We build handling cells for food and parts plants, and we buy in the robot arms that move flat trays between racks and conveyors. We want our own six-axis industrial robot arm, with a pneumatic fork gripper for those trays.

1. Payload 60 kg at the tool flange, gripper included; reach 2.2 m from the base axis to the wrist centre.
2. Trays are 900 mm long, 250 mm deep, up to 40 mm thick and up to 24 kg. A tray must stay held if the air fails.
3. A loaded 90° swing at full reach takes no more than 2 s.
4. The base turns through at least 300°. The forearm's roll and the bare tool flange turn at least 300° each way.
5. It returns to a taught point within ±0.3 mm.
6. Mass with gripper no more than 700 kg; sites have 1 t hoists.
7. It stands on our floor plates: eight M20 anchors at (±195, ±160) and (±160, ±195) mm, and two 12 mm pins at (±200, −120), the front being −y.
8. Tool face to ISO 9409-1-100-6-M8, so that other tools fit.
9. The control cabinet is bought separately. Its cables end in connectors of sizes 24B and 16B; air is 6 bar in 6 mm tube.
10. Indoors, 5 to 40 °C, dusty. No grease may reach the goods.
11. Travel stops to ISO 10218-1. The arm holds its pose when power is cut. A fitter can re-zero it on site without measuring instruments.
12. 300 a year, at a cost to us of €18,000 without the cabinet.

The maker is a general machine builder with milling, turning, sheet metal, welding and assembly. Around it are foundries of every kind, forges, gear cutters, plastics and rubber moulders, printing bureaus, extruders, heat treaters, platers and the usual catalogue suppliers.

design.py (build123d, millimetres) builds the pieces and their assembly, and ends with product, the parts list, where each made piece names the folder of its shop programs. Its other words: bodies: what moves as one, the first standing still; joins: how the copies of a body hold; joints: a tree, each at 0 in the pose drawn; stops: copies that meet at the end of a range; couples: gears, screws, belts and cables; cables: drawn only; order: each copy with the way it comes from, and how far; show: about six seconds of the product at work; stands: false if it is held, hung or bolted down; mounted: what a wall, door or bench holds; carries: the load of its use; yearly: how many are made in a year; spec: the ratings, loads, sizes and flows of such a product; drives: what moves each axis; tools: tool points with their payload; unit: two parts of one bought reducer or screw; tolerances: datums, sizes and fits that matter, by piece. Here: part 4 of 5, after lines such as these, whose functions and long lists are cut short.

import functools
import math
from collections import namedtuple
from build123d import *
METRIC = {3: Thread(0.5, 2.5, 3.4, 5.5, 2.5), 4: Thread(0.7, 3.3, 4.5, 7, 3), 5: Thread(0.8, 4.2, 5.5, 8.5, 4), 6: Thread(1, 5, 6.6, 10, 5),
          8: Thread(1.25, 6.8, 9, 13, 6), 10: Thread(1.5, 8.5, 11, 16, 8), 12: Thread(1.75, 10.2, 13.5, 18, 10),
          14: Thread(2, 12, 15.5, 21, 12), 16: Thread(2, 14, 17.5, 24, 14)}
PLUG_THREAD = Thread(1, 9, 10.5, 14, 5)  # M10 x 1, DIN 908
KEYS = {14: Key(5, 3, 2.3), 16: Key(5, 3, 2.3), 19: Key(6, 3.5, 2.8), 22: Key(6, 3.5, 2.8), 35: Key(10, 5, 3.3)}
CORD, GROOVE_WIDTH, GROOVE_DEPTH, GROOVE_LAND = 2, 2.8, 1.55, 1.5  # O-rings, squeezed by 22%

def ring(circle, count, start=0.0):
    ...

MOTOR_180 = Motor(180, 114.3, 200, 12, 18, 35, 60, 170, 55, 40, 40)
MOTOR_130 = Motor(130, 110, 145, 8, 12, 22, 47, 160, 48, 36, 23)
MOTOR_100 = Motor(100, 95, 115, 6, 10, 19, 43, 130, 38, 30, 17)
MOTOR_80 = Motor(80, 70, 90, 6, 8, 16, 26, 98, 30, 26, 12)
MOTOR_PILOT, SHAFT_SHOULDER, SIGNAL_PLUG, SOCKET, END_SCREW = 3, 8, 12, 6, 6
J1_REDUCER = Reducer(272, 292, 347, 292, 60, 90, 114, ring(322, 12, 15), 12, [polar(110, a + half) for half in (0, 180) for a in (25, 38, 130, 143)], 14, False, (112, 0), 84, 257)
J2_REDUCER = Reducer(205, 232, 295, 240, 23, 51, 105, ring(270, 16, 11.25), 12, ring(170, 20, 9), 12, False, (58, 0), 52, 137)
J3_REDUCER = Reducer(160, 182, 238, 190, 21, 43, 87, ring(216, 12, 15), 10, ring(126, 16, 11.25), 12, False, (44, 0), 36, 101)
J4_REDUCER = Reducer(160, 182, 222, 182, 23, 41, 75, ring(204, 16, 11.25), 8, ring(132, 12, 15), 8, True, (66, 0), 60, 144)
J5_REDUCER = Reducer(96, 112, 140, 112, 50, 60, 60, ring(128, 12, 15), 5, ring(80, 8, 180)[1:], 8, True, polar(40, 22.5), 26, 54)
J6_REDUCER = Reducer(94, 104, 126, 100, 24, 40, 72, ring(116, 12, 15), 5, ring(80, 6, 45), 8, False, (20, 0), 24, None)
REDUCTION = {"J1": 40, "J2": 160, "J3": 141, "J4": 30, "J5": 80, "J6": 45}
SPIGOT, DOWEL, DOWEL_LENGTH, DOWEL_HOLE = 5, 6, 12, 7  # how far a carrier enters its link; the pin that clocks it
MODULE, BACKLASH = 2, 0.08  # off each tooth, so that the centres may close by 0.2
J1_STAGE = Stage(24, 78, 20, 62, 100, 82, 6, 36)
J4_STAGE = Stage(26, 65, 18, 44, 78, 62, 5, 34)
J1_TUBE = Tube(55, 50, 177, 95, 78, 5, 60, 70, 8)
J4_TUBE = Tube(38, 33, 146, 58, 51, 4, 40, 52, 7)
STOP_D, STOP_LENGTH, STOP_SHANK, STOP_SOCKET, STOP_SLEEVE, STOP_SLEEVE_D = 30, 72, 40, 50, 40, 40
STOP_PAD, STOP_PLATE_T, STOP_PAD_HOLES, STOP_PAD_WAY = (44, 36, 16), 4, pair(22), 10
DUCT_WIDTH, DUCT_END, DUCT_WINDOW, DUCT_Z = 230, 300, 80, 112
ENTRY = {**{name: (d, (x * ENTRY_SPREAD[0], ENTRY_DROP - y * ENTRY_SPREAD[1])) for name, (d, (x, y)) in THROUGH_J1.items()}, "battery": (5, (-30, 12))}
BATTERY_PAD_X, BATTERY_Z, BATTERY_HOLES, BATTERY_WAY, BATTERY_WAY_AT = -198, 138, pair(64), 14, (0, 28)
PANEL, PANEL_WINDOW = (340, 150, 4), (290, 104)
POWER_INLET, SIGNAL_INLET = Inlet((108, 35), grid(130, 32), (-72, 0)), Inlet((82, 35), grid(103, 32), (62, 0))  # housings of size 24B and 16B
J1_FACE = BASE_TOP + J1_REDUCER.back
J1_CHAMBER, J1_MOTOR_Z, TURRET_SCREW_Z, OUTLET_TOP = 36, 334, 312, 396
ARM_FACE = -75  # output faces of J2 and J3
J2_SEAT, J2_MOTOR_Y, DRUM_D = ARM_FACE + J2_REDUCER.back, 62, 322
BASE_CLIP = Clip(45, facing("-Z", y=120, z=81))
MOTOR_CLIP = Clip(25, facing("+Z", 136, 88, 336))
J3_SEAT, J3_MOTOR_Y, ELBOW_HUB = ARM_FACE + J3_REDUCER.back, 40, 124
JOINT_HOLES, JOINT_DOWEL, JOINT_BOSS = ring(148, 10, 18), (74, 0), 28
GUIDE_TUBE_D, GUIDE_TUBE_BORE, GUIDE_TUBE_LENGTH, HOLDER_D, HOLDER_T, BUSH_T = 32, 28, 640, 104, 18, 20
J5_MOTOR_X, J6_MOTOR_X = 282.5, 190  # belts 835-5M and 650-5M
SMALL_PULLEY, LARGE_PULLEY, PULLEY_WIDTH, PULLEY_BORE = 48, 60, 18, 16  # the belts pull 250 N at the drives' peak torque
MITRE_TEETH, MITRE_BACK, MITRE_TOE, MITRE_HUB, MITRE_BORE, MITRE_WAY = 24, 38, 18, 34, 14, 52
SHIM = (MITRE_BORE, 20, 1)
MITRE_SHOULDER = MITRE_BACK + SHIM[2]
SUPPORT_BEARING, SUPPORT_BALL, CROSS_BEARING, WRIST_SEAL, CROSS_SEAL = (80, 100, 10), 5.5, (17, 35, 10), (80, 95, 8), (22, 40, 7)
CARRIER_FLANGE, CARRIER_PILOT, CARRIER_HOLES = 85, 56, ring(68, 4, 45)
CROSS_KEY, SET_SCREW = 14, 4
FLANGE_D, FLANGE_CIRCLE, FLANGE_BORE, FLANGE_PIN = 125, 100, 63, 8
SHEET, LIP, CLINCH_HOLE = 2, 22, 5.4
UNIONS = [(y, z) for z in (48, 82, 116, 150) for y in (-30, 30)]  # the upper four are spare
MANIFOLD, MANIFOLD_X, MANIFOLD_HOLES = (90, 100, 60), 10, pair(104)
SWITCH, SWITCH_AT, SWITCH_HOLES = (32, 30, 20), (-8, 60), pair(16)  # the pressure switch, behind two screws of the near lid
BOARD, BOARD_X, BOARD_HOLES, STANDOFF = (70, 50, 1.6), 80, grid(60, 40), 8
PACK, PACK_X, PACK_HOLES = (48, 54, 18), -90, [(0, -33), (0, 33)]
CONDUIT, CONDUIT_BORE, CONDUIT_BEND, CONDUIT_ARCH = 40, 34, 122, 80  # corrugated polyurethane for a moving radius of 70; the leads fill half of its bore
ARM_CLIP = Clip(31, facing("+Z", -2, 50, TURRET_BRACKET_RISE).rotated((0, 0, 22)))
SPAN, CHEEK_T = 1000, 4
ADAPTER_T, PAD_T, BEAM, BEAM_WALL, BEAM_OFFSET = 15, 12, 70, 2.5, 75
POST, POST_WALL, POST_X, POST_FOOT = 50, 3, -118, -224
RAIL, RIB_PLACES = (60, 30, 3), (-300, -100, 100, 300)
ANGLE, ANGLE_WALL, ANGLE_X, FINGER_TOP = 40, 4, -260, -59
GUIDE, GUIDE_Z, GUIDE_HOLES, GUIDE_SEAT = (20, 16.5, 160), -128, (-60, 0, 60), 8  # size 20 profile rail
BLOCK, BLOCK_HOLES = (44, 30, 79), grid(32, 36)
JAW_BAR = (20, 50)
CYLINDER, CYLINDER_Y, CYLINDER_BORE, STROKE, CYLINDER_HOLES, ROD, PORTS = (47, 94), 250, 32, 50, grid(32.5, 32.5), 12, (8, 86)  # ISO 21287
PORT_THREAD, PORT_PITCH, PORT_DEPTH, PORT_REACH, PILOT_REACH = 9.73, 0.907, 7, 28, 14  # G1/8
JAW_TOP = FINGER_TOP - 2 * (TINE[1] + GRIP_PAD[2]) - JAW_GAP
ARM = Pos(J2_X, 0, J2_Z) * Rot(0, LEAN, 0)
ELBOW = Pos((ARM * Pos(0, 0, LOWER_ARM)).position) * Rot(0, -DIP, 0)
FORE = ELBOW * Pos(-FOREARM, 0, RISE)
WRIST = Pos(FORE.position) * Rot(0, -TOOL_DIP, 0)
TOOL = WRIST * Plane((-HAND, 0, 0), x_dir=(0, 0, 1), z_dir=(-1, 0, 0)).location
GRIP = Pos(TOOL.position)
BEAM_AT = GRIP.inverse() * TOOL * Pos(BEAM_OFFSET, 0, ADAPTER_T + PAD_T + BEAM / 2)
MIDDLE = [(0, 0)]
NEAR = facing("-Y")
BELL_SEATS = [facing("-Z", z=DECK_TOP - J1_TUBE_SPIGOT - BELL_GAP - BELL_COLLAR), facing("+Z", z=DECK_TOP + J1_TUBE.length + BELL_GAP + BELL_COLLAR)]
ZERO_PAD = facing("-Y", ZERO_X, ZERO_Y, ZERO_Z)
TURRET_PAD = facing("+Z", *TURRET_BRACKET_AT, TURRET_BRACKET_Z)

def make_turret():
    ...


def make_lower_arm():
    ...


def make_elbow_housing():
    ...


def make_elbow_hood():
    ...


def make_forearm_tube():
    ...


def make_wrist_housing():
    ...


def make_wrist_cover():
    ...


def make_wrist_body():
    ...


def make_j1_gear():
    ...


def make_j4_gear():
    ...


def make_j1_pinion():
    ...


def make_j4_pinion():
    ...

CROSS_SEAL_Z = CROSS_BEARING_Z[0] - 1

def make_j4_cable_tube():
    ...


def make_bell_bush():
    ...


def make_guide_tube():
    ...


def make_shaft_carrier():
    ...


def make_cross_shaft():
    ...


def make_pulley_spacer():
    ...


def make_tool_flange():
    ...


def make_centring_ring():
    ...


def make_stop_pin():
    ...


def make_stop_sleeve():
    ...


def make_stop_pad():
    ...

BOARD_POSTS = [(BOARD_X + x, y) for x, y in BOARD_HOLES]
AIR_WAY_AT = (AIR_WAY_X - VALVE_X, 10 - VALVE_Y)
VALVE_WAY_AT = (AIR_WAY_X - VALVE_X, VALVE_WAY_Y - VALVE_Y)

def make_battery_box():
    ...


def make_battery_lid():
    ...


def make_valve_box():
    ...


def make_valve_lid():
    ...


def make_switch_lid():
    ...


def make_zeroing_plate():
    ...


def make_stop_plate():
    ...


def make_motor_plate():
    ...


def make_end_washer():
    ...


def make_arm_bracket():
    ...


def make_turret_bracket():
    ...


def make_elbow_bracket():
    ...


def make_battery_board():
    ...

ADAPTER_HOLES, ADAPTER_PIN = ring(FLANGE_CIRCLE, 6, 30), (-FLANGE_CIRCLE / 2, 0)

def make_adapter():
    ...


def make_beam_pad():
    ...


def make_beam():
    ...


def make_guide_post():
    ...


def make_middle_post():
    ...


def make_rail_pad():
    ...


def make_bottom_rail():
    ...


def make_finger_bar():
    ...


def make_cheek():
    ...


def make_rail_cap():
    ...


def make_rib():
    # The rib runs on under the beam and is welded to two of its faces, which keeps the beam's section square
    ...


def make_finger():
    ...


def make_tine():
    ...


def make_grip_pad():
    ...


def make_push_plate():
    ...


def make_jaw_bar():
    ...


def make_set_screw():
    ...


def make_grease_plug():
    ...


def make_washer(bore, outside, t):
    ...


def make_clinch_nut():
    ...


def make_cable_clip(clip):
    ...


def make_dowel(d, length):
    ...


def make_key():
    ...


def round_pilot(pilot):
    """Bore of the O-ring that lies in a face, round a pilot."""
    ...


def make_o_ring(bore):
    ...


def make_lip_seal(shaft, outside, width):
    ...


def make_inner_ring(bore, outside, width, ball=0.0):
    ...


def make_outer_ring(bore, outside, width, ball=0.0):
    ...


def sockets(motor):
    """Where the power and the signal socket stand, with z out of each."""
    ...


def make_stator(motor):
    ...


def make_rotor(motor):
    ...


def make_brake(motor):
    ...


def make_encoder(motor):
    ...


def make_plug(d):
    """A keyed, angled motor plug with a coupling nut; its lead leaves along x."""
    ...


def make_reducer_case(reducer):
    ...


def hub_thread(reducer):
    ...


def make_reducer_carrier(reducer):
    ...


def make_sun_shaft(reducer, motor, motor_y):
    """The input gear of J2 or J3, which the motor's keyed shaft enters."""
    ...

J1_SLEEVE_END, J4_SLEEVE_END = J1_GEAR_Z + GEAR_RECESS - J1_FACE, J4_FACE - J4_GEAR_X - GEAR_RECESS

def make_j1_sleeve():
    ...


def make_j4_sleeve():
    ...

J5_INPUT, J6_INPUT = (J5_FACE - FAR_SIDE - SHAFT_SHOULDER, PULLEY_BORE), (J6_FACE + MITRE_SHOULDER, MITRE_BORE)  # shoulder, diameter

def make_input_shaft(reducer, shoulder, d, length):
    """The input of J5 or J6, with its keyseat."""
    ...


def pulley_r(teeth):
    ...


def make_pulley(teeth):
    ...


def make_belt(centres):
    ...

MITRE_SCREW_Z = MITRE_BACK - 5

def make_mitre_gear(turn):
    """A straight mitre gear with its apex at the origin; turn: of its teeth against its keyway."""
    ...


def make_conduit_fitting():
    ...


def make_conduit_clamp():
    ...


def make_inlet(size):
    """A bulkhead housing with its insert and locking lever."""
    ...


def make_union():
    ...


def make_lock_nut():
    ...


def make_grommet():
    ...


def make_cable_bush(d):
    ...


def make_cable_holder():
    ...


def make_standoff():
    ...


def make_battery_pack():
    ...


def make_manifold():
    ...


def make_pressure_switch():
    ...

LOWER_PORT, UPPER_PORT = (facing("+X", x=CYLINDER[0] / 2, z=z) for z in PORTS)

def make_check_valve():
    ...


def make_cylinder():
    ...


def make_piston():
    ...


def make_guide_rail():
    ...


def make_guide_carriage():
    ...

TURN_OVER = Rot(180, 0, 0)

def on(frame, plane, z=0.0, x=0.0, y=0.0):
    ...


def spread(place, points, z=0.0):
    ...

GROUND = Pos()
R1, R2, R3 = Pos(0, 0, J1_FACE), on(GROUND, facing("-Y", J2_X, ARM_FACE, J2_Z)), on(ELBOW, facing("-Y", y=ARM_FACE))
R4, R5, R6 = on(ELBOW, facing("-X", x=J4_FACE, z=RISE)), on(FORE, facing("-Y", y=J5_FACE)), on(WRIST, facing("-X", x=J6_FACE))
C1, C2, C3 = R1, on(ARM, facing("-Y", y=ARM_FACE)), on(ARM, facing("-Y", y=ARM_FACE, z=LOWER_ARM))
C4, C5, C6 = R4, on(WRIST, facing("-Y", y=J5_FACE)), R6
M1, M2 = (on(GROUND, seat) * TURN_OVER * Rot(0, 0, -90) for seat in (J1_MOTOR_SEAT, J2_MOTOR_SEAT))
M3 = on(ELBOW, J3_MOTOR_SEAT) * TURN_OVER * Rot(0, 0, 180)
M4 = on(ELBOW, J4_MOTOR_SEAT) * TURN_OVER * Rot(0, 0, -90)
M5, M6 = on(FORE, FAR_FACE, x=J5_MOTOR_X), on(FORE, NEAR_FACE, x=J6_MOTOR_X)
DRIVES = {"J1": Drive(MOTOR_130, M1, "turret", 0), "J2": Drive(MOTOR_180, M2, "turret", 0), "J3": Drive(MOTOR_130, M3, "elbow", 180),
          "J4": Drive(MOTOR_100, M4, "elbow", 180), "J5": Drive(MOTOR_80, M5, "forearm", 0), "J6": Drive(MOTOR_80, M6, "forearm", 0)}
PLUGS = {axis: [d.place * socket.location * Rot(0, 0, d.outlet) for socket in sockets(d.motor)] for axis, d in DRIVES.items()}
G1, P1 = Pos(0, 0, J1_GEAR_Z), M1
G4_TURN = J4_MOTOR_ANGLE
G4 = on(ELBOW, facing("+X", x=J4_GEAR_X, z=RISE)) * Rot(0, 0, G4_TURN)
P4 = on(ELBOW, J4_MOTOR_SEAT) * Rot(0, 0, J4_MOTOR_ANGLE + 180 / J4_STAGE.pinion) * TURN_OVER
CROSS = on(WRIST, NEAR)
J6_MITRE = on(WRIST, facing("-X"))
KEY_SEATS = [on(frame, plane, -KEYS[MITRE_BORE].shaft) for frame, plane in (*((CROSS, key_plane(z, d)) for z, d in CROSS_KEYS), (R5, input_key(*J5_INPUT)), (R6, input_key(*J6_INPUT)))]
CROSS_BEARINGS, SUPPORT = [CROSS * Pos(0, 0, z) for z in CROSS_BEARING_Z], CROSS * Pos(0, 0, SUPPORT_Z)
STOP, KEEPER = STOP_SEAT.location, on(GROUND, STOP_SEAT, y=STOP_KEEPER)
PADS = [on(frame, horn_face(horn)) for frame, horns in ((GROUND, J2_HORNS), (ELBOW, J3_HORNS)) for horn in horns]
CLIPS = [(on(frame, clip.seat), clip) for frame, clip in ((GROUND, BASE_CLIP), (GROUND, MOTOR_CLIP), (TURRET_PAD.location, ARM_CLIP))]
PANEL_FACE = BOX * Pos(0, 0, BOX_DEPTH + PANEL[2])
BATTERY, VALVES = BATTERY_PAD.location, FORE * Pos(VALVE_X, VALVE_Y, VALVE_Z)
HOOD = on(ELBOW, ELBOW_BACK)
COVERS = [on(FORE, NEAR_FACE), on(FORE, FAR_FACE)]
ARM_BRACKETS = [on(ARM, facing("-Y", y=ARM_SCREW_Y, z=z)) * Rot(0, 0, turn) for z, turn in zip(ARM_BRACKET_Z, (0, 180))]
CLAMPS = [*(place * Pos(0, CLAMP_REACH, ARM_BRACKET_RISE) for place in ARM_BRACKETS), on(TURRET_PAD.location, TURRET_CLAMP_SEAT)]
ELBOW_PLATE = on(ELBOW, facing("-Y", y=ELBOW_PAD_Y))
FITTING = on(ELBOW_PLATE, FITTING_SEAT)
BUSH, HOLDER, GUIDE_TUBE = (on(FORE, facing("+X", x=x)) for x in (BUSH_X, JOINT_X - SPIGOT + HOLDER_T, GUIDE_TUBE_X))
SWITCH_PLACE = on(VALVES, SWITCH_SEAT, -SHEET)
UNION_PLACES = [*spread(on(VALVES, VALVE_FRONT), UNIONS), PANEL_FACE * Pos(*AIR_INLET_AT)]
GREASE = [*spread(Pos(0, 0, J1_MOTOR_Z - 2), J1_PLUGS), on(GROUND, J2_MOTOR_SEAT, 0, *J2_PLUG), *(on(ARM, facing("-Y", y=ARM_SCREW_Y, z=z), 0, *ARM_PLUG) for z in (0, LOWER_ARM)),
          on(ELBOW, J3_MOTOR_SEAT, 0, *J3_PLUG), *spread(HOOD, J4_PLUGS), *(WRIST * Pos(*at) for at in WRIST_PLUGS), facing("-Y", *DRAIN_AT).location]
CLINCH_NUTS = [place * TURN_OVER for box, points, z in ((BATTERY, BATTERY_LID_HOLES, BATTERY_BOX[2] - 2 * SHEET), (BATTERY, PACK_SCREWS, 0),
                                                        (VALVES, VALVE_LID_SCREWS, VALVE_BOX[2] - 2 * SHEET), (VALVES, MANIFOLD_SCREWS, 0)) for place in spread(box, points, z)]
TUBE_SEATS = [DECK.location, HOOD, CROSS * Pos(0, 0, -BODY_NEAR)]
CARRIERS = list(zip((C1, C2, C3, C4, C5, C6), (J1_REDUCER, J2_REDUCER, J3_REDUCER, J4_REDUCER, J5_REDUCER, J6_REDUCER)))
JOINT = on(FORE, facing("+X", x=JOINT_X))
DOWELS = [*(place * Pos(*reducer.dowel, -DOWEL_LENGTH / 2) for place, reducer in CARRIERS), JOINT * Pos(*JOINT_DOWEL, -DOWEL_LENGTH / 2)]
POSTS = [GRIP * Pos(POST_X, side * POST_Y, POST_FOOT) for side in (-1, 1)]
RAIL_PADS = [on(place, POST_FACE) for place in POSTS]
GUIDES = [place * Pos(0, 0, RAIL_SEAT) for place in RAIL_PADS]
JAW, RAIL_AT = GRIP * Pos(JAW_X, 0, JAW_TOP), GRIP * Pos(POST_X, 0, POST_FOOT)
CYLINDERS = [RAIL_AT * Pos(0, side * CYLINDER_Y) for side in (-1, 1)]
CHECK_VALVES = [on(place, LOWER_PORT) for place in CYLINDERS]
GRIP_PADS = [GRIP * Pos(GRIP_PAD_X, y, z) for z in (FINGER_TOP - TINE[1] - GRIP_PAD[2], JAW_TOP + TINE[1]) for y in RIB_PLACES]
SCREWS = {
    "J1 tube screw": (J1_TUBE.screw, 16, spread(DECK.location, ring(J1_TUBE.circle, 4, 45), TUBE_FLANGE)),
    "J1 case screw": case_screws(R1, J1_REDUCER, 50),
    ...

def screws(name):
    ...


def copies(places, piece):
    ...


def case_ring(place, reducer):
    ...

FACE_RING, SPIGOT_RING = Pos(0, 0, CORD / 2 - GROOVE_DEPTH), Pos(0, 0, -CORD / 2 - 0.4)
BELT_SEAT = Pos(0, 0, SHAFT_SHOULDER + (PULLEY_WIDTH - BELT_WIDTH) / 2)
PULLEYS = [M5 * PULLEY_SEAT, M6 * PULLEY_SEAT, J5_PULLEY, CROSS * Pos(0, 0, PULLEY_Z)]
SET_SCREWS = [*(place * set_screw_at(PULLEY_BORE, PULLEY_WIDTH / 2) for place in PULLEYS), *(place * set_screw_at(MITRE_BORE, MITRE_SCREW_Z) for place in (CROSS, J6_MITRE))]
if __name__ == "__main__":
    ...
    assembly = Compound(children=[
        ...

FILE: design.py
        PANEL_FACE * Pos(*POWER_INLET.at) * make_inlet(POWER_INLET),  # Power connector-1
        PANEL_FACE * Pos(*SIGNAL_INLET.at) * make_inlet(SIGNAL_INLET),  # Signal connector-1
        ZERO_PAD.location * make_zeroing_plate(),  # Zeroing plate-1
        BATTERY * make_battery_box(),  # Battery box-1
        BATTERY * make_battery_lid(),  # Battery lid-1
        *copies(spread(BATTERY, BOARD_POSTS), make_standoff()),  # Standoff
        BATTERY * Pos(BOARD_X, 0, STANDOFF) * make_battery_board(),  # Battery board-1
        BATTERY * Pos(PACK_X, 0, SHEET) * make_battery_pack(),  # Encoder battery-1
        R1 * make_reducer_case(J1_REDUCER),  # J1 reducer case-1
        C1 * make_reducer_carrier(J1_REDUCER),  # J1 reducer carrier-1
        R1 * make_j1_sleeve(),  # J1 reducer input-1
        case_ring(R1, J1_REDUCER),  # J1 case O-ring-1
        G1 * make_j1_gear(),  # J1 gear-1
        P1 * make_j1_pinion(),  # J1 pinion-1
        GROUND * make_turret(),  # Turret-1
        Pos(0, 0, J1_FACE + J1_CHAMBER + J1_TUBE.seal_width + 1) * TURN_OVER * make_lip_seal(J1_TUBE.d, J1_TUBE.seal, J1_TUBE.seal_width),  # J1 lip seal-1
        TURRET_PAD.location * make_turret_bracket(),  # Turret bracket-1
        R2 * make_reducer_case(J2_REDUCER),  # J2 reducer case-1
        C2 * make_reducer_carrier(J2_REDUCER),  # J2 reducer carrier-1
        M2 * Pos(0, 0, J2_MOTOR_Y - ARM_FACE) * make_sun_shaft(J2_REDUCER, MOTOR_180, J2_MOTOR_Y),  # J2 reducer input-1
        case_ring(R2, J2_REDUCER),  # J2 case O-ring-1
        ARM * make_lower_arm(),  # Lower arm-1
        *copies(ARM_BRACKETS, make_arm_bracket()),  # Arm bracket
        *copies(CLAMPS, make_conduit_clamp()),  # Conduit clamp
        R3 * make_reducer_case(J3_REDUCER),  # J3 reducer case-1
        C3 * make_reducer_carrier(J3_REDUCER),  # J3 reducer carrier-1
        M3 * Pos(0, 0, J3_MOTOR_Y - ARM_FACE) * make_sun_shaft(J3_REDUCER, MOTOR_130, J3_MOTOR_Y),  # J3 reducer input-1
        case_ring(R3, J3_REDUCER),  # J3 case O-ring-1
        ELBOW * make_elbow_housing(),  # Elbow housing-1
        HOOD * make_elbow_hood(),  # Elbow hood-1
        HOOD * make_j4_cable_tube(),  # J4 cable tube-1
        ELBOW_PLATE * make_elbow_bracket(),  # Elbow bracket-1
        FITTING * make_conduit_fitting(),  # Conduit fitting-1
        BUSH * make_cable_bush(J4_TUBE.bore),  # Cable bush-1
        R4 * make_reducer_case(J4_REDUCER),  # J4 reducer case-1
        C4 * make_reducer_carrier(J4_REDUCER),  # J4 reducer carrier-1
        R4 * Rot(0, 0, -G4_TURN) * make_j4_sleeve(),  # J4 reducer input-1
        case_ring(R4, J4_REDUCER),  # J4 case O-ring-1
        G4 * make_j4_gear(),  # J4 gear-1
        P4 * make_j4_pinion(),  # J4 pinion-1
        *copies([P1 * Pos(0, 0, MOTOR_130.reach + 1), P4 * Pos(0, 0, MOTOR_100.reach + 1), KEEPER], make_end_washer()),  # End washer
        FORE * make_forearm_tube(),  # Forearm tube-1
        HOLDER * make_cable_holder(),  # Cable holder-1
        GUIDE_TUBE * make_guide_tube(),  # Guide tube-1
        GUIDE_TUBE * Pos(0, 0, BUSH_T) * make_cable_bush(GUIDE_TUBE_BORE),  # Front cable bush-1
        C4 * Pos(0, 0, J4_TUBE.seal_width + 1) * TURN_OVER * make_lip_seal(J4_TUBE.d, J4_TUBE.seal, J4_TUBE.seal_width),  # J4 lip seal-1
        *copies([VALVES * Pos(*VALVE_WAY_AT, SHEET), BATTERY * Pos(*BATTERY_WAY_AT, SHEET), VALVES * Pos(*AIR_WAY_AT, SHEET)], make_grommet()),  # Grommet
        FORE * make_wrist_housing(),  # Wrist housing-1
        *copies(COVERS, make_wrist_cover()),  # Wrist cover
        *copies([M5, M6], make_motor_plate()),  # Motor plate
        *copies(PULLEYS[:2], make_pulley(SMALL_PULLEY)),  # Motor pulley
        *copies(PULLEYS[2:], make_pulley(LARGE_PULLEY)),  # Driven pulley
        COVERS[1] * BELT_SEAT * make_belt(J5_MOTOR_X),  # J5 belt-1
        COVERS[0] * BELT_SEAT * make_belt(J6_MOTOR_X),  # J6 belt-1
        R5 * make_reducer_case(J5_REDUCER),  # J5 reducer case-1
        C5 * make_reducer_carrier(J5_REDUCER),  # J5 reducer carrier-1
        R5 * make_input_shaft(J5_REDUCER, *J5_INPUT, PULLEY_WIDTH),  # J5 reducer input-1
        case_ring(R5, J5_REDUCER),  # J5 case O-ring-1
        WRIST * make_wrist_body(),  # Wrist body-1
        SUPPORT * make_outer_ring(*SUPPORT_BEARING, SUPPORT_BALL),  # Support bearing outer ring-1
        SUPPORT * make_inner_ring(*SUPPORT_BEARING, SUPPORT_BALL),  # Support bearing inner ring-1
        SUPPORT * Pos(0, 0, -1) * TURN_OVER * make_lip_seal(*WRIST_SEAL),  # J5 lip seal-1
        CROSS * make_shaft_carrier(),  # Shaft carrier-1
        CROSS * make_cross_shaft(),  # Cross shaft-1
        *copies(CROSS_BEARINGS, make_outer_ring(*CROSS_BEARING)),  # Cross bearing outer ring
        *copies(CROSS_BEARINGS, make_inner_ring(*CROSS_BEARING)),  # Cross bearing inner ring
        *copies(KEY_SEATS, make_key()),  # Key
        CROSS * Pos(0, 0, CROSS_SEAL_Z) * TURN_OVER * make_lip_seal(*CROSS_SEAL),  # Cross shaft lip seal-1
        *copies([place * Pos(0, 0, MITRE_BACK) for place in (CROSS, J6_MITRE)], make_washer(SHIM[0] + 0.1, *SHIM[1:])),  # Shim pack
        CROSS * make_pulley_spacer(),  # Pulley spacer-1
        CROSS * make_mitre_gear(0),  # Driving mitre gear-1
        J6_MITRE * make_mitre_gear(180 / MITRE_TEETH),  # Driven mitre gear-1
        *copies(SET_SCREWS, make_set_screw()),  # Set screw
        R6 * make_reducer_case(J6_REDUCER),  # J6 reducer case-1
        C6 * make_reducer_carrier(J6_REDUCER),  # J6 reducer carrier-1
        R6 * make_input_shaft(J6_REDUCER, *J6_INPUT, MITRE_SHOULDER - MITRE_TOE),  # J6 reducer input-1
        case_ring(R6, J6_REDUCER),  # J6 case O-ring-1
        C6 * make_tool_flange(),  # Tool flange-1
        M1 * make_stator(MOTOR_130),  # J1 motor stator-1
        P1 * make_rotor(MOTOR_130),  # J1 motor rotor-1
        M1 * make_brake(MOTOR_130),  # J1 motor brake-1
        M1 * make_encoder(MOTOR_130),  # J1 motor encoder-1
        M2 * make_stator(MOTOR_180),  # J2 motor stator-1
        M2 * make_rotor(MOTOR_180),  # J2 motor rotor-1
        M2 * make_brake(MOTOR_180),  # J2 motor brake-1
        M2 * make_encoder(MOTOR_180),  # J2 motor encoder-1
        M3 * make_stator(MOTOR_130),  # J3 motor stator-1
        M3 * make_rotor(MOTOR_130),  # J3 motor rotor-1
        M3 * make_brake(MOTOR_130),  # J3 motor brake-1
        M3 * make_encoder(MOTOR_130),  # J3 motor encoder-1
        M4 * make_stator(MOTOR_100),  # J4 motor stator-1
        P4 * make_rotor(MOTOR_100),  # J4 motor rotor-1
        M4 * make_brake(MOTOR_100),  # J4 motor brake-1
        M4 * make_encoder(MOTOR_100),  # J4 motor encoder-1
        M5 * make_stator(MOTOR_80),  # J5 motor stator-1
        M5 * make_rotor(MOTOR_80),  # J5 motor rotor-1
        M5 * make_brake(MOTOR_80),  # J5 motor brake-1
        M5 * make_encoder(MOTOR_80),  # J5 motor encoder-1
        M6 * make_stator(MOTOR_80),  # J6 motor stator-1
        M6 * make_rotor(MOTOR_80),  # J6 motor rotor-1
        M6 * make_brake(MOTOR_80),  # J6 motor brake-1
        M6 * make_encoder(MOTOR_80),  # J6 motor encoder-1
        *copies([M1 * FACE_RING, M3 * FACE_RING], make_o_ring(round_pilot(MOTOR_130.pilot))),  # Motor O-ring
        M2 * FACE_RING * make_o_ring(round_pilot(MOTOR_180.pilot)),  # J2 motor O-ring-1
        C1 * FACE_RING * make_o_ring(round_pilot(J1_REDUCER.seal)),  # J1 carrier O-ring-1
        C2 * FACE_RING * make_o_ring(round_pilot(J2_REDUCER.seal)),  # J2 carrier O-ring-1
        C3 * FACE_RING * make_o_ring(round_pilot(J3_REDUCER.seal)),  # J3 carrier O-ring-1
        C4 * FACE_RING * make_o_ring(round_pilot(J4_REDUCER.seal)),  # J4 carrier O-ring-1
        C5 * FACE_RING * make_o_ring(round_pilot(J5_REDUCER.seal)),  # J5 carrier O-ring-1
        TUBE_SEATS[0] * SPIGOT_RING * make_o_ring(J1_TUBE.pilot),  # J1 tube O-ring-1
        TUBE_SEATS[1] * SPIGOT_RING * make_o_ring(J4_TUBE.pilot),  # J4 tube O-ring-1
        TUBE_SEATS[2] * SPIGOT_RING * make_o_ring(CARRIER_PILOT),  # Shaft carrier O-ring-1
        *copies([PLUGS[axis][0] for axis in ("J1", "J3")], make_plug(MOTOR_130.plug)),  # Power plug
        PLUGS["J2"][0] * make_plug(MOTOR_180.plug),  # J2 power plug-1
        PLUGS["J4"][0] * make_plug(MOTOR_100.plug),  # J4 power plug-1
        *copies([PLUGS[axis][0] for axis in ("J5", "J6")], make_plug(MOTOR_80.plug)),  # Wrist power plug
        *copies([plugs[1] for plugs in PLUGS.values()], make_plug(SIGNAL_PLUG)),  # Encoder plug
        STOP * make_stop_pin(),  # Stop pin-1
        STOP * Pos(0, 0, STOP_LENGTH - STOP_SLEEVE) * make_stop_sleeve(),  # Stop buffer-1
        *copies(PADS, make_stop_plate()),  # Stop plate
        *copies([place * Pos(0, 0, STOP_PLATE_T) for place in PADS], make_stop_pad()),  # Stop pad
        CLIPS[0][0] * make_cable_clip(BASE_CLIP),  # Base cable clip-1
        CLIPS[1][0] * make_cable_clip(MOTOR_CLIP),  # Cable clip-1
        CLIPS[2][0] * make_cable_clip(ARM_CLIP),  # Arm cable clip-1
        *copies([seat.location for seat in BELL_SEATS], make_bell_bush()),  # Bell bush
        *copies(CLINCH_NUTS, make_clinch_nut()),  # Clinch nut
        *copies(DOWELS, make_dowel(DOWEL, DOWEL_LENGTH)),  # Dowel
        *copies(GREASE, make_grease_plug()),  # Grease plug
        VALVES * make_valve_box(),  # Valve box-1
        VALVES * make_switch_lid(),  # Switch lid-1
        VALVES * Rot(0, 0, 180) * make_valve_lid(),  # Valve lid-1
        SWITCH_PLACE * make_pressure_switch(),  # Pressure switch-1
        VALVES * Pos(MANIFOLD_X, 0, SHEET) * make_manifold(),  # Valve manifold-1
        *copies(UNION_PLACES, make_union()),  # Bulkhead union
        *copies([place * TURN_OVER * Pos(0, 0, t) for place, t in zip(UNION_PLACES, [*[SHEET] * len(UNIONS), PANEL[2]])], make_lock_nut()),  # Lock nut
        TOOL * make_centring_ring(),  # Centring ring-1
        TOOL * Pos(*ADAPTER_PIN, -FLANGE_PIN) * make_dowel(FLANGE_PIN, 2 * FLANGE_PIN),  # Tool pin-1
        TOOL * make_adapter(),  # Adapter-1
        TOOL * Pos(0, 0, ADAPTER_T) * make_beam_pad(),  # Beam pad-1
        GRIP * BEAM_AT * make_beam(),  # Beam-1
        *copies(POSTS, make_guide_post()),  # Guide post
        RAIL_AT * make_middle_post(),  # Middle post-1
        *copies(RAIL_PADS, make_rail_pad()),  # Rail pad
        RAIL_AT * Rot(180, 0, 90) * make_bottom_rail(),  # Bottom rail-1
        GRIP * Pos(ANGLE_X, 0, FINGER_TOP) * make_finger_bar(),  # Finger bar-1
        *copies([on(GRIP, NEAR, z) for z in (SPAN / 2, -SPAN / 2 - CHEEK_T)], make_cheek()),  # Cheek
        *copies([on(RAIL_AT, NEAR, z) for z in (SPAN / 2, -SPAN / 2 - CHEEK_T)], make_rail_cap()),  # Rail cap
        *copies([on(GRIP, NEAR, y - CHEEK_T / 2) for y in RIB_PLACES], make_rib()),  # Rib
        *copies([GRIP * Pos(ANGLE_X + ANGLE, y, FINGER_TOP) * TURN_OVER for y in RIB_PLACES], make_finger()),  # Finger
        *copies(GUIDES, make_guide_rail()),  # Guide rail
        *copies([place * Pos(0, GUIDE_Z - JAW_TOP + JAW_BAR[1] / 2) for place in GUIDES], make_guide_carriage()),  # Guide carriage
        *copies(CYLINDERS, make_cylinder()),  # Cylinder
        *copies(CYLINDERS, make_piston()),  # Piston rod
        *copies(CHECK_VALVES, make_check_valve()),  # Check valve
        JAW * make_jaw_bar(),  # Jaw bar-1

        *copies([JAW * Pos(JAW_BAR[0] / 2, y) for y in RIB_PLACES], make_tine()),  # Jaw tine
        *copies([JAW * Pos(0, side * CYLINDER_Y) for side in (-1, 1)], make_push_plate()),  # Push plate
        *copies(GRIP_PADS, make_grip_pad()),  # Grip pad
        *screws("J1 tube screw"),  # J1 tube screw
        *screws("J1 case screw"),  # J1 case screw
        *screws("J1 gear screw"),  # J1 gear screw
        *screws("J1 carrier screw"),  # J1 carrier screw
        *screws("J1 motor screw"),  # J1 motor screw
        *screws("J2 case screw"),  # J2 case screw
        *screws("J2 carrier screw"),  # J2 carrier screw
        *screws("J2 motor screw"),  # J2 motor screw
        *screws("J3 case screw"),  # J3 case screw
        *screws("J3 carrier screw"),  # J3 carrier screw
        *screws("J3 motor screw"),  # J3 motor screw
        *screws("J4 case screw"),  # J4 case screw
        *screws("J4 carrier screw"),  # J4 carrier screw
        *screws("J4 gear screw"),  # J4 gear screw
        *screws("J4 tube screw"),  # J4 tube screw
        *screws("J4 motor screw"),  # J4 motor screw
        *screws("Pinion screw, thread lock"),  # Pinion screw, thread lock
        *screws("Keeper screw, thread lock"),  # Keeper screw, thread lock
        *screws("Stop plate screw, thread lock"),  # Stop plate screw, thread lock
        *screws("Hood screw"),  # Hood screw
        *screws("Forearm screw"),  # Forearm screw
        *screws("J5 case screw"),  # J5 case screw
        *screws("J5 carrier screw"),  # J5 carrier screw
        *screws("Shaft carrier screw"),  # Shaft carrier screw
        *screws("J6 case screw"),  # J6 case screw
        *screws("Flange screw"),  # Flange screw
        *screws("J5 motor screw"),  # J5 motor screw
        *screws("J6 motor screw"),  # J6 motor screw
        *screws("J5 plate screw"),  # J5 plate screw
        *screws("J6 plate screw"),  # J6 plate screw
        *screws("Near cover screw"),  # Near cover screw
        *screws("Far cover screw"),  # Far cover screw
        *screws("Box plate screw"),  # Box plate screw
        *screws("Connector box screw"),  # Connector box screw
        *screws("Earth screw, thread lock"),  # Earth screw, thread lock
        *screws("Clip screw, thread lock"),  # Clip screw, thread lock
        *screws("Panel screw"),  # Panel screw
        *screws("Inlet screw"),  # Inlet screw
        *screws("Zeroing plate screw"),  # Zeroing plate screw
        *screws("Battery box screw"),  # Battery box screw
        *screws("Board screw"),  # Board screw
        *screws("Pack screw"),  # Pack screw
        *screws("Battery lid screw"),  # Battery lid screw
        *screws("Turret bracket screw, thread lock"),  # Turret bracket screw, thread lock
        *screws("Arm bracket screw, thread lock"),  # Arm bracket screw, thread lock
        *screws("Clamp screw"),  # Clamp screw
        *screws("Elbow bracket screw, thread lock"),  # Elbow bracket screw, thread lock
        *screws("Fitting screw"),  # Fitting screw
        *screws("Valve box screw"),  # Valve box screw
        *screws("Manifold screw"),  # Manifold screw
        *screws("Valve lid screw"),  # Valve lid screw
        *screws("Switch screw"),  # Switch screw
        *screws("Adapter screw"),  # Adapter screw
        *screws("Frame screw"),  # Frame screw
        *screws("Guide screw"),  # Guide screw
        *screws("Cylinder screw, thread lock"),  # Cylinder screw, thread lock
        *screws("Finger screw, thread lock"),  # Finger screw, thread lock
        *screws("Carriage screw"),  # Carriage screw
        *screws("Tine screw"),  # Tine screw
        *screws("Rod screw"),  # Rod screw
    ])


# ======== The product
WHITE, BLUE, BLACK = "white paint", "#1d44a6 paint", "#1c2226 paint"
IRON, ALLOY, MILD, DC01, C45, GEAR_STEEL = "ductile iron", "aluminium A356", "mild steel S235", "steel DC01", "steel C45", "case-hardening steel 16MnCr5"
MADE = {
    "Base": (IRON, WHITE), "Turret": (IRON, WHITE), "Lower arm": (IRON, WHITE), "Wrist body": (IRON, WHITE),
    "Elbow housing": (ALLOY, WHITE), "Elbow hood": (ALLOY, WHITE), "Forearm tube": (ALLOY, WHITE), "Wrist housing": (ALLOY, WHITE),
    "Wrist cover": (ALLOY, WHITE), "Connector box": (ALLOY, WHITE),
    "J1 gear": (GEAR_STEEL, "steel"), "J1 pinion": (GEAR_STEEL, "steel"), "J4 gear": (GEAR_STEEL, "steel"), "J4 pinion": (GEAR_STEEL, "steel"),
    "J1 cable tube": (C45, "blackened steel"), "J4 cable tube": (C45, "blackened steel"), "Shaft carrier": (C45, "blackened steel"), "Cross shaft": (C45, "blackened steel"),
    "Pulley spacer": (C45, "blackened steel"), "Tool flange": ("alloy steel 42CrMo4", "nickel"), "Centring ring": (C45, "blackened steel"),
    "Stop pin": ("alloy steel 42CrMo4", "zinc steel"), "Stop buffer": ("TPU", "#d8d4c8 plastic"), "Stop pad": ("TPU", "#d8d4c8 plastic"),
    "Bell bush": ("acetal (POM)", "#e8e6de plastic"), "Guide tube": ("PA6", "#e8e6de plastic"),
    "Stop plate": (MILD, "zinc steel"), "End washer": (MILD, "blackened steel"), "Motor plate": (MILD, "zinc steel"),
    "Box plate": (MILD, WHITE), "Box gasket": ("rubber NBR", "black rubber"), "Connector panel": (MILD, WHITE), "Zeroing plate": (MILD, "blackened steel"),
    "Battery box": (DC01, BLACK), "Battery lid": (DC01, BLACK), "Battery board": ("FR4", "green"), "Valve box": (DC01, BLUE), "Valve lid": (DC01, BLUE), "Switch lid": (DC01, BLUE),
    "Arm bracket": (MILD, WHITE), "Turret bracket": (MILD, BLACK), "Elbow bracket": (MILD, BLACK),
    "Adapter": (MILD, BLUE), "Beam pad": (MILD, BLUE), "Beam": (MILD, BLUE), "Guide post": (MILD, BLUE), "Middle post": (MILD, BLUE),
    "Bottom rail": (MILD, BLUE), "Finger bar": (MILD, BLUE), "Cheek": (MILD, BLUE), "Rib": (MILD, BLUE), "Rail cap": (MILD, BLUE), "Rail pad": (MILD, BLUE),
    "Finger": (C45, "zinc steel"), "Jaw tine": (C45, "zinc steel"), "Jaw bar": ("aluminium 6061-T6", BLUE), "Push plate": (MILD, "zinc steel"),
    "Grip pad": ("rubber NBR", "#8f9496 rubber"),
}


def thread(male, d, start, end, pitch=None):
    return {"male": male, "d": d, "pitch": pitch or METRIC[d].pitch, "from": list(start), "to": list(end)}


def tapped_holes(points, d, low, high):
    return [thread(False, d, (x, y, high), (x, y, low)) for x, y in points]


def socket_thread(plane, d):
    return thread(True, d, plane.offset(1).origin, plane.offset(SOCKET + 1).origin, 1.5 if d > 30 else 1)


def bought(name, finish, grams, material="steel", threads=()):
    return {"bought": name, "finish": finish, "material": material, "grams": grams, **({"threads": list(threads)} if threads else {})}


# Servo motors: kW, rated N m, peak N m, brake N m, kg; rated at 1,500 rpm (180 frame), 2,000 (130) or 3,000, and 3,000 rpm at most
RATINGS = {MOTOR_180: (4.4, 28.4, 71.6, 43, 23), MOTOR_130: (3.5, 16.7, 46, 20, 14), MOTOR_100: (1.9, 6, 18, 8, 6.8), MOTOR_80: (1.2, 3.8, 11.4, 4.5, 3.9)}
TOP_RPM, EFFICIENCY = 3000, 0.85
# Reducers: rated N m, peak N m, tilting N m; grams of case, carrier and input
CAPACITY = {"J1": (1960, 4900, 8800, (18500, 35000, 2700)), "J2": (3720, 9300, 7050, (17000, 20000, 1350)), "J3": (2000, 5000, 4000, (9500, 10000, 560)),
            "J4": (410, 1030, 3400, (4400, 9000, 1050)), "J5": (330, 820, 1160, (1380, 2900, 280)), "J6": (180, 450, 780, (1900, 2300, 380))}
FIRST_STAGE = {"J1": J1_STAGE.gear / J1_STAGE.pinion, "J2": 1, "J3": 1, "J4": J4_STAGE.gear / J4_STAGE.pinion, "J5": LARGE_PULLEY / SMALL_PULLEY, "J6": LARGE_PULLEY / SMALL_PULLEY}
MOTOR_PARTS, REDUCER_PARTS = ("stator", "rotor", "brake", "encoder"), ("case", "carrier", "input")


def motor_pieces(axis):
    motor = DRIVES[axis].motor
    kw, rated, _, brake, kg = RATINGS[motor]
    name = f"{axis} AC servo motor {motor.frame} frame, 400 V, {kw} kW, {rated} N m, keyed shaft {motor.shaft} x {motor.reach} with lip seal, 24 V brake {brake} N m and absolute encoder"
    power, signal = (socket_thread(plane, d) for plane, d in zip(sockets(motor), (motor.plug, SIGNAL_PLUG)))
    end = tapped_holes(MIDDLE, END_SCREW, motor.reach - 16, motor.reach) * (motor in (MOTOR_130, MOTOR_100))
    small = motor is MOTOR_80
    return {f"{axis} motor stator": bought(name, BLACK, round(560 * kg), "aluminium"), f"{axis} motor rotor": bought(name, "steel", round(240 * kg), threads=end),
            f"{axis} motor brake": bought(name, BLACK, round(170 * kg), threads=[power] * (not small)), f"{axis} motor encoder": bought(name, "black plastic", round(30 * kg), "aluminium", [signal] + [power] * small)}


def reducer_pieces(axis, reducer):
    rated, _, tilt, grams = CAPACITY[axis]
    hollow = "hollow " * (axis in ("J1", "J4"))
    name = f"{axis} {hollow}cycloidal reducer {REDUCTION[axis]}:1, {rated} N m, with angular contact main bearings for {tilt} N m and lip seal"
    sleeve = {"J1": tapped_holes(ring(J1_STAGE.circle, 6), J1_STAGE.screw, J1_SLEEVE_END - 13, J1_SLEEVE_END),
              "J4": tapped_holes(ring(J4_STAGE.circle, 6), J4_STAGE.screw, J4_SLEEVE_END, J4_SLEEVE_END + 10)}.get(axis, ())
    return {f"{axis} reducer case": bought(name, "steel" if axis == "J5" else WHITE, grams[0]),
            f"{axis} reducer carrier": bought(name, "steel", grams[1], threads=() if reducer.through else tapped_holes(reducer.hub_holes, reducer.hub_screw, -hub_thread(reducer), 0)),
            f"{axis} reducer input": bought(name, "steel", grams[2], threads=sleeve),
            f"{axis} case O-ring": o_ring(round_pilot(reducer.pilot)), **({f"{axis} carrier O-ring": o_ring(round_pilot(reducer.seal))} if reducer.seal else {})}


def o_ring(bore):
    return {"bought": f"ORING {bore}x{CORD}"}


def plug(name, d, grams):
    return bought(f"{name}, M{d} angled, keyed", "nickel", grams, "brass", [thread(False, d, (0, 0, 1), (0, 0, SOCKET + 1), 1.5 if d > 30 else 1)])


def hub_screw(bore, z, outside):
    return [thread(False, SET_SCREW, (bore / 2 + KEYS[bore].hub, 0, z), (outside, 0, z))]


def lip_seal(shaft, outside, width):
    return bought(f"radial lip seal {shaft} x {outside} x {width}, FKM", "black rubber", round(outside / 3), "rubber FKM")


PAINTED_OVER = [f"{axis} case screw" for axis in ("J1", "J2", "J3", "J4", "J6")] + ["J2 carrier screw", "J3 carrier screw", "Forearm screw", "Hood screw"]
CYLINDER_NAME = f"double-acting pneumatic cylinder ISO 21287, bore {CYLINDER_BORE} mm, stroke {STROKE} mm, 6 bar, with a push-in tee in the upper port"
GUIDE_NAME, SUPPORT_NAME = f"profile rail guide size {GUIDE[0]}, {GUIDE[2]} long, with long carriage for 330 N m", "ball bearing 6816-2RS C3, 80 x 100 x 10"
CROSS_NAME = "ball bearing 6003-2RS C3, 17 x 35 x 10"
PIECES = {
    **{name: {"folder": name.lower().replace(" ", "_"), "material": material, "finish": finish} for name, (material, finish) in MADE.items()},
    **{name: piece for axis in DRIVES for name, piece in motor_pieces(axis).items()},
    **{name: piece for axis, (_, reducer) in zip(DRIVES, CARRIERS) for name, piece in reducer_pieces(axis, reducer).items()},
    **{name: {"bought": f"ISO4762 M{size}x{length}", **({"finish": WHITE} if name in PAINTED_OVER else {})} for name, (size, length, _) in SCREWS.items()},
    "Motor O-ring": o_ring(round_pilot(MOTOR_130.pilot)), "J2 motor O-ring": o_ring(round_pilot(MOTOR_180.pilot)),
    "J1 tube O-ring": o_ring(J1_TUBE.pilot), "J4 tube O-ring": o_ring(J4_TUBE.pilot), "Shaft carrier O-ring": o_ring(CARRIER_PILOT),
    "Gasket spacer": {"bought": "ISO7089 M6"}, "Clinch nut": {"bought": "CLINCH M4"},
    "Earth terminal": bought("angled ring terminal M6 for 4 mm2", "nickel", 2, "copper"),
    **{name: bought(f"rubber-lined P-clip DIN 3016, {clip.d} mm", "zinc steel", round(0.55 * clip.d)) for name, (_, clip) in zip(("Base cable clip", "Cable clip", "Arm cable clip"), CLIPS)},
    "J1 lip seal": lip_seal(J1_TUBE.d, J1_TUBE.seal, J1_TUBE.seal_width), "J4 lip seal": lip_seal(J4_TUBE.d, J4_TUBE.seal, J4_TUBE.seal_width), "J5 lip seal": lip_seal(*WRIST_SEAL),
    "Power plug": plug("motor power plug 30 A", MOTOR_130.plug, 120), "J2 power plug": plug("motor power plug 70 A", MOTOR_180.plug, 330),
    "J4 power plug": plug("motor power plug 20 A", MOTOR_100.plug, 70),
    "Wrist power plug": plug("motor power plug 12 A", MOTOR_80.plug, 30), "Encoder plug": plug("encoder plug 8 pole", SIGNAL_PLUG, 30),
    "Power connector": bought("heavy-duty connector size 24B with lever, motor power, brakes and earth, 500 V 40 A", "grey paint", 520, "aluminium"),
    "Signal connector": bought("heavy-duty connector size 16B with lever, encoders and valves, 72 poles", "grey paint", 380, "aluminium"),
    "Conduit fitting": bought(f"straight flanged fitting for conduit {CONDUIT} mm, with strain relief", "black plastic", 110, "PA6"),
    "Cable bush": bought(f"slit cable insert {J4_TUBE.bore} for six leads", "black rubber", 15, "rubber EPDM"),
    "Front cable bush": bought(f"slit cable insert {GUIDE_TUBE_BORE} for six leads", "black rubber", 10, "rubber EPDM"),
    "Cable holder": bought(f"slit cable insert {HOLDER_D} for a tube of {GUIDE_TUBE_D}", "black rubber", 160, "rubber EPDM"),
    "Conduit clamp": bought(f"two-part conduit holder {CONDUIT} mm, with a sliding or a gripping insert", "black plastic", 90, "PA6"),
    "Encoder battery": bought("sealed lithium battery pack 3.6 V 7.2 Ah with protection, lugs and a lead with a keyed IP65 plug", "black plastic", 70, "ABS"),
    "Standoff": {"bought": f"STANDOFF M3x{STANDOFF}"},
    "Motor pulley": bought(f"timing pulley HTD 5M, {SMALL_PULLEY} teeth, hard-anodised, keyed bore {PULLEY_BORE}", "aluminium", 200, "aluminium", hub_screw(PULLEY_BORE, PULLEY_WIDTH / 2, pulley_r(SMALL_PULLEY) - 2.2)),
    "Driven pulley": bought(f"timing pulley HTD 5M, {LARGE_PULLEY} teeth, hard-anodised, keyed bore {PULLEY_BORE}", "aluminium", 320, "aluminium", hub_screw(PULLEY_BORE, PULLEY_WIDTH / 2, pulley_r(LARGE_PULLEY) - 2.2)),
    "J5 belt": bought("toothed belt HTD 835-5M-15, 5 mm pitch", "black rubber", 48, "rubber CR"), "J6 belt": bought("toothed belt HTD 650-5M-15, 5 mm pitch", "black rubber", 38, "rubber CR"),
    **{name: bought(f"hardened and lapped mitre gear, module {MODULE}, {MITRE_TEETH} teeth, {hand}", "steel", 140, threads=hub_screw(MITRE_BORE, MITRE_SCREW_Z, MITRE_HUB / 2 - 0.2))
       for name, hand in (("Driving mitre gear", "tooth on the keyway"), ("Driven mitre gear", "gap on the keyway"))},
    "Shim pack": bought(f"shim rings DIN 988 {SHIM[0]} x {SHIM[1]}, a pack chosen at assembly", "steel", 1.2), "Cross shaft lip seal": lip_seal(*CROSS_SEAL),
    "Cross bearing inner ring": bought(CROSS_NAME, "steel", 13), "Cross bearing outer ring": bought(CROSS_NAME, "steel", 26),
    "Support bearing inner ring": bought(SUPPORT_NAME, "steel", 55), "Support bearing outer ring": bought(SUPPORT_NAME, "steel", 95),
    "Key": bought(f"parallel key DIN 6885 A 5 x 5 x {CROSS_KEY}", "steel", 3), "Set screw": {"bought": f"ISO4026 M{SET_SCREW}x5"},
    "Dowel": {"bought": f"ISO2338 {DOWEL}x{DOWEL_LENGTH}"}, "Tool pin": {"bought": f"ISO2338 {FLANGE_PIN}x{2 * FLANGE_PIN}"},
    "Grease plug": bought("screw plug DIN 908 M10 x 1 with captive seal", "zinc steel", 8, threads=[thread(True, 10, (0, 0, 0), (0, 0, -8), PLUG_THREAD.pitch)]),
    "Valve manifold": bought("IP65 valve manifold with two 5/3 solenoid valves 24 V 1 W, non-return valve in the supply, push-in ports, throttles and silencers", "aluminium", 900, "aluminium"),
    "Pressure switch": bought("IP65 pressure switch 1 to 10 bar, 24 V, with push-in port 4 mm", "black plastic", 45, "PA6", tapped_holes(SWITCH_HOLES, 4, -8, 0)),
    "Check valve": bought("pilot-operated check valve G1/8, 10 bar, push-in 6 mm, pilot 4 mm", "nickel", 35, "brass", [thread(True, PORT_THREAD, (0, 0, 0), (0, 0, 1 - PORT_DEPTH), PORT_PITCH)]),
    "Bulkhead union": bought("push-in bulkhead union 6 mm, M12 x 1", "nickel", 22, "brass", [thread(True, 12, (0, 0, 0), (0, 0, -16), 1)]),
    "Lock nut": {"bought": "ISO4035 M12x1"},
    "Grommet": bought("push-in cable grommet 6 x 12", "black rubber", 1, "rubber EPDM"),
    "Cable entry": bought(f"split cable entry grommet {DUCT_WINDOW} with strain relief for {len(ENTRY)} leads", "black rubber", 130, "rubber EPDM"),
    "Cylinder": bought(CYLINDER_NAME, "aluminium", 340, "aluminium",
                       [*tapped_holes(CYLINDER_HOLES, 6, 0, 16), thread(False, PORT_THREAD, LOWER_PORT.origin, LOWER_PORT.offset(-PORT_DEPTH).origin, PORT_PITCH)]),
    "Piston rod": bought(CYLINDER_NAME, "chrome", 110, threads=tapped_holes(MIDDLE, 8, JAW_TOP - POST_FOOT - 16, JAW_TOP - POST_FOOT)),
    "Guide rail": bought(GUIDE_NAME, "steel", 350), "Guide carriage": bought(GUIDE_NAME, "steel", 360, threads=tapped_holes(BLOCK_HOLES, 5, BLOCK[1] - 7, BLOCK[1])),
}


def named(*names):
    """Copies by name: "Pin-2" is one; a screw's name gives all of its copies; "Pin*3" the first three; any other, its only copy."""
    found = []
    for name in names:
        piece, _, count = name.partition("*")
        if name[-1].isdigit() and not count:
            found.append(name)
        else:
            found += [f"{piece}-{k + 1}" for k in range(int(count) if count else len(SCREWS[piece][2]) if piece in SCREWS else 1)]
    return found


def numbered(piece, first, last):
    return [f"{piece}-{k}" for k in range(first, last + 1)]


def casing(axis):
    return [f"{axis} motor {part}" for part in ("stator", "brake", "encoder")] + [f"{axis} motor screw"]


FRAME = ("Beam", "Beam pad", "Guide post*2", "Middle post", "Bottom rail", "Finger bar", "Cheek*2", "Rib*4", "Rail cap*2", "Rail pad*2")
BODIES = {
    "base": named("Base"),
    "turret": named("Turret", "J1 reducer carrier", "J1 carrier screw", "J1 carrier O-ring", "J1 lip seal", "Dowel-1",
                    *casing("J1"), *casing("J2"), "Motor O-ring-1", "J2 motor O-ring", "Power plug-1", "J2 power plug", "Encoder plug*2",
                    "J2 reducer case", "J2 case O-ring", "J2 case screw", "Grease plug*3", "Turret bracket", "Turret bracket screw, thread lock", "Conduit clamp-3", "Clamp screw-5", "Clamp screw-6",
                    "Stop plate*2", "Stop pad*2", "Stop plate screw, thread lock*4", "Cable clip", "Arm cable clip", *numbered("Clip screw, thread lock", 2, 3), "Bell bush-2"),
    "lower arm": named("Lower arm", "J2 reducer carrier", "J2 carrier screw", "J3 reducer carrier", "J3 carrier screw", "Dowel-2", "Dowel-3", "Grease plug-4", "Grease plug-5",
                       "J2 carrier O-ring", "J3 carrier O-ring", "Arm bracket*2", "Arm bracket screw, thread lock", "Conduit clamp*2", "Clamp screw*4"),
    "elbow": named("Elbow housing", "J3 reducer case", "J3 case O-ring", "J3 case screw", *casing("J3"), *casing("J4"), "Motor O-ring-2", "Power plug-2", "J4 power plug", "Encoder plug-3", "Encoder plug-4",
                   "J4 reducer case", "J4 case O-ring", "J4 case screw", "J4 cable tube", "J4 tube screw", "Elbow hood", "Hood screw", "J4 tube O-ring", *numbered("Grease plug", 6, 8),
                   "Elbow bracket", "Elbow bracket screw, thread lock", "Conduit fitting", "Fitting screw", "Cable bush",
                   *numbered("Stop plate", 3, 4), *numbered("Stop pad", 3, 4), *numbered("Stop plate screw, thread lock", 5, 8)),
    "forearm": named("Forearm tube", "Cable holder", "Guide tube", "Front cable bush", "J4 reducer carrier", "J4 carrier screw", "J4 lip seal", "Grommet", "Dowel-4", "Dowel-7", "Wrist housing", "Forearm screw", *casing("J5"), *casing("J6"),
                     "Wrist power plug*2", "Encoder plug-5", "Encoder plug-6", "Motor plate*2", "J5 plate screw", "J6 plate screw", "J5 belt", "J6 belt", "Wrist cover*2", "Near cover screw", "Far cover screw",
                     "J5 reducer case", "J5 case O-ring", "J5 case screw", "Support bearing outer ring", "J5 lip seal", "J4 carrier O-ring", *numbered("Clinch nut", 7, 16),
                     "Valve box", "Grommet-3", "Valve box screw", "Valve lid", "Switch lid", "Valve lid screw", "Pressure switch", "Switch screw",
                     "Valve manifold", "Manifold screw", "Bulkhead union*8", "Lock nut*8"),
    "wrist": named("Wrist body", "J5 reducer carrier", "J5 carrier screw", "Dowel-5", "Shaft carrier", "Shaft carrier screw", "Cross bearing outer ring*2", "Cross shaft lip seal", "Support bearing inner ring",
                   "J6 reducer case", "J6 case O-ring", "J6 case screw", "J5 carrier O-ring", "Shaft carrier O-ring", "Grease plug-9", "Grease plug-10"),
    "hand": named("Tool flange", "J6 reducer carrier", "Flange screw", "Dowel-6", "Centring ring", "Tool pin", "Adapter", "Adapter screw", "Frame screw", *FRAME,
                  "Finger*4", "Finger screw, thread lock", "Guide rail*2", "Guide screw", "Cylinder*2", "Check valve*2", "Cylinder screw, thread lock", "Grip pad*4"),
    "jaw": named("Jaw bar", "Jaw tine*4", *numbered("Grip pad", 5, 8), "Push plate*2", "Tine screw", "Guide carriage*2", "Carriage screw", "Piston rod*2", "Rod screw"),
    "J1 input": named("J1 reducer input", "J1 gear", "J1 gear screw"),
    "J1 rotor": named("J1 motor rotor", "J1 pinion", "End washer-1", "Pinion screw, thread lock-1"),
    "J2 rotor": named("J2 motor rotor", "J2 reducer input"),
    "J3 rotor": named("J3 motor rotor", "J3 reducer input"),
    "J4 input": named("J4 reducer input", "J4 gear", "J4 gear screw"),
    "J4 rotor": named("J4 motor rotor", "J4 pinion", "End washer-2", "Pinion screw, thread lock-2"),
    "J5 input": named("J5 reducer input", "Key-3", "Driven pulley-1", "Set screw-3"),
    "J5 rotor": named("J5 motor rotor", "Motor pulley-1", "Set screw-1"),
    "J6 input": named("J6 reducer input", "Shim pack-2", "Key-4", "Driven mitre gear", "Set screw-6"),
    "cross shaft": named("Cross shaft", "Shim pack-1", "Key*2", "Driving mitre gear", "Set screw-5", "Cross bearing inner ring*2", "Pulley spacer", "Driven pulley-2", "Set screw-4"),
    "J6 rotor": named("J6 motor rotor", "Motor pulley-2", "Set screw-2"),
}


def way(place, direction=(0, 0, 1)):
    return [round(v, 6) for v in (place * Pos(*direction)).position - place.position]


def spot(place, point=(0, 0, 0)):
    return [round(v, 3) for v in (place * Pos(*point)).position]


def hinge(name, fixed, moves, place, limits=None):
    return {"name": name, "type": "hinge", "on": fixed, "moves": moves, "at": spot(place), "axis": way(place), **({"range": limits} if limits else {})}


def put(names, place, travel, direction=(0, 0, 1)):
    names = [names] if isinstance(names, str) else names
    return {"put": names if names[0][0] == "@" else named(*names), "from": way(place, direction), "travel": travel}


def screw_in(name, which=None):
    _, length, places = SCREWS[name]
    return put(f"{name}-{which}" if which else name, places[which - 1 if which else 0], length + 4)


def group(name, first, *steps):
    return {"group": name, "steps": [{"put": named(*first)}, *steps]}


def motor_of(axis):
    return [f"{axis} motor {part}" for part in MOTOR_PARTS]


def reducer_of(axis):
    return [f"{axis} reducer {part}" for part in REDUCER_PARTS]


def grease(*numbers):
    return [put(f"Grease plug-{k}", GREASE[k - 1], 14) for k in numbers]


def plug_in(axis, power, signal):
    return [put(name, place, 12) for name, place in zip((power, signal), PLUGS[axis])]


def plug_inside(axis, power, signal, place):
    """A wrist motor's plugs come in through the window opposite."""
    return [{"put": [name], "path": [way(at, (0, 0, SOCKET + 0.5)), way(place, (0, 0, -70))]} for name, at in zip((power, signal), PLUGS[axis])]


def pads(*numbers):
    return [step for k in numbers for step in (group(f"stop {k}", [f"Stop plate-{k}"], put(f"Stop pad-{k}", PADS[k - 1], 10)), put(f"@stop {k}", PADS[k - 1], 10),
                                               put(numbered("Stop plate screw, thread lock", 2 * k - 1, 2 * k), PADS[k - 1], 30))]


def sealed(name, unit, *rings, pressed=()):
    """A bought unit with its O-rings greased into their grooves; each ring is (name, its unit's place, the way it comes from, travel).
    pressed: the steps that come first, on the press, where an anvil backs the unit's carrier."""
    return group(name, unit, *pressed, *(put(ring_name, place, travel, direction) for ring_name, place, direction, travel in rings))


def clinch(first, last):
    return {"put": numbered("Clinch nut", first, last), "from": way(CLINCH_NUTS[first - 1]), "travel": 4}


def set_screw(k):
    return put(f"Set screw-{k}", SET_SCREWS[k - 1], 42)


FRONT, BACK = (0, 0, 1), (0, 0, -1)
ORDER = [
    {"put": ["Base-1"]}, put("Base cable clip", R1, 30, BACK), screw_in("Clip screw, thread lock", 1),
    put("Bell bush-1", R1, 80), put("J1 tube O-ring", R1, 50), put("J1 cable tube", R1, 60), screw_in("J1 tube screw"), *grease(11),
    put("Stop pin", STOP, 60), put("End washer-3", STOP, 90), screw_in("Keeper screw, thread lock"), put("Stop buffer", STOP, 60),
    sealed("J1 reducer", reducer_of("J1"), ("J1 case O-ring", R1, BACK, 30), ("J1 carrier O-ring", R1, FRONT, 25), pressed=[put("Dowel-1", R1, 30)]),
    put("@J1 reducer", R1, 200), screw_in("J1 case screw"),
    put("J1 gear", R1, 60), screw_in("J1 gear screw"),
    group("turret", ["Turret"], put("Bell bush-2", R1, 90, BACK), put("J1 lip seal", R1, 80, BACK)), put("@turret", R1, 150), screw_in("J1 carrier screw"), *pads(1, 2), *grease(1, 2),
    group("J1 motor", motor_of("J1"), put("Motor O-ring-1", M1, 60), put("J1 pinion", M1, 50), put("End washer-1", M1, 10), screw_in("Pinion screw, thread lock", 1)),
    put("@J1 motor", M1, 260, BACK), screw_in("J1 motor screw"), *plug_in("J1", "Power plug-1", "Encoder plug-1"),
    sealed("J2 reducer", reducer_of("J2"), ("J2 case O-ring", R2, BACK, 90), ("J2 carrier O-ring", R2, FRONT, 10), pressed=[put("Dowel-2", R2, 12)]),
    put("@J2 reducer", R2, 260), screw_in("J2 case screw"), *grease(3),
    sealed("J2 motor", motor_of("J2"), ("J2 motor O-ring", M2, FRONT, 70)),
    put("@J2 motor", M2, 200, BACK), screw_in("J2 motor screw"), *plug_in("J2", "J2 power plug", "Encoder plug-2"),
    put("Lower arm", R2, 140), screw_in("J2 carrier screw"), *grease(4),
    sealed("J3 reducer", reducer_of("J3"), ("J3 case O-ring", R3, BACK, 80), ("J3 carrier O-ring", R3, FRONT, 10), pressed=[put("Dowel-3", R3, 12)]),
    group("elbow", ["Elbow housing"], *pads(3, 4), put("@J3 reducer", R3, 160), screw_in("J3 case screw"), *grease(6, 7, 8)),
    put("@elbow", R3, 120, BACK), screw_in("J3 carrier screw"), *grease(5),
    sealed("J3 motor", motor_of("J3"), ("Motor O-ring-2", M3, FRONT, 60)),
    put("@J3 motor", M3, 180, BACK), screw_in("J3 motor screw"), *plug_in("J3", "Power plug-2", "Encoder plug-3"),
    sealed("J4 reducer", reducer_of("J4"), ("J4 case O-ring", R4, BACK, 60), ("J4 carrier O-ring", R4, FRONT, 10)),
    group("forearm", ["Forearm tube"], put("J4 lip seal", R4, 20, BACK), put("Dowel-4", R4, 20, BACK), put("Dowel-7", R4, 12),
          put("@J4 reducer", R4, 30, BACK), screw_in("J4 carrier screw"), put("J4 gear", R4, 20, BACK), screw_in("J4 gear screw")),
    put("@forearm", R4, 90), screw_in("J4 case screw"), put("J4 tube O-ring", HOOD, 12),
    group("J4 tube", ["J4 cable tube"], put("Cable bush", HOOD, 25)), put("@J4 tube", HOOD, 300), screw_in("J4 tube screw"),
    group("J4 motor", motor_of("J4"), put("J4 pinion", M4, 50), put("End washer-2", M4, 10), screw_in("Pinion screw, thread lock", 2)),
    put("@J4 motor", HOOD, 200), screw_in("J4 motor screw"), *plug_in("J4", "J4 power plug", "Encoder plug-4"), put("Elbow hood", HOOD, 260), screw_in("Hood screw"),
    put("Cable holder", R4, 25), put("Guide tube", R4, 460), put("Front cable bush", R4, 25), put("Wrist housing", R4, 210),
    *({"put": [f"Forearm screw-{k}"], "path": [way(JOINT, (0, 0, 34)), way(JOINT, (x / 2, y / 2, 0))]} for k, (x, y) in enumerate(JOINT_HOLES, 1)),
    group("wrist body", ["Wrist body"], put("Dowel-5", R5, 45, BACK), put("Shaft carrier O-ring", CROSS, 12), *grease(9, 10)),
    put("J5 lip seal", CROSS, 25), put(["Support bearing outer ring", "Support bearing inner ring"], CROSS, 15), put("@wrist body", FORE, 260, (-1, 0, 0)),
    sealed("J5 reducer", reducer_of("J5"), ("J5 case O-ring", R5, FRONT, 60), ("J5 carrier O-ring", R5, FRONT, 10)),
    put("@J5 reducer", R5, 80, BACK), screw_in("J5 case screw"), screw_in("J5 carrier screw"),
    group("cross shaft", ["Shaft carrier"],
          put(["Cross bearing outer ring-1", "Cross bearing inner ring-1"], CROSS, 25, BACK), put("Cross shaft lip seal", CROSS, 15, BACK), put("Cross shaft", CROSS, 80, BACK),
          put(["Cross bearing outer ring-2", "Cross bearing inner ring-2"], CROSS, 45), put("Pulley spacer", CROSS, 35), put("Shim pack-1", CROSS, 25, BACK), put("Key*2", CROSS, 40, (1, 0, 0)),
          put("Driving mitre gear", CROSS, 30, BACK), set_screw(5)),
    put("@cross shaft", CROSS, 80), screw_in("Shaft carrier screw"), put("Driven pulley-2", CROSS, 25), set_screw(4),
    group("J6 reducer", reducer_of("J6"), put("Dowel-6", R6, 12), put("J6 case O-ring", R6, 110, BACK), put("Shim pack-2", R6, 25, BACK), put("Key-4", KEY_SEATS[3], 10), put("Driven mitre gear", R6, 30, BACK), set_screw(6)),
    put("@J6 reducer", R6, 120), screw_in("J6 case screw"), put("Tool flange", R6, 20), screw_in("Flange screw"),
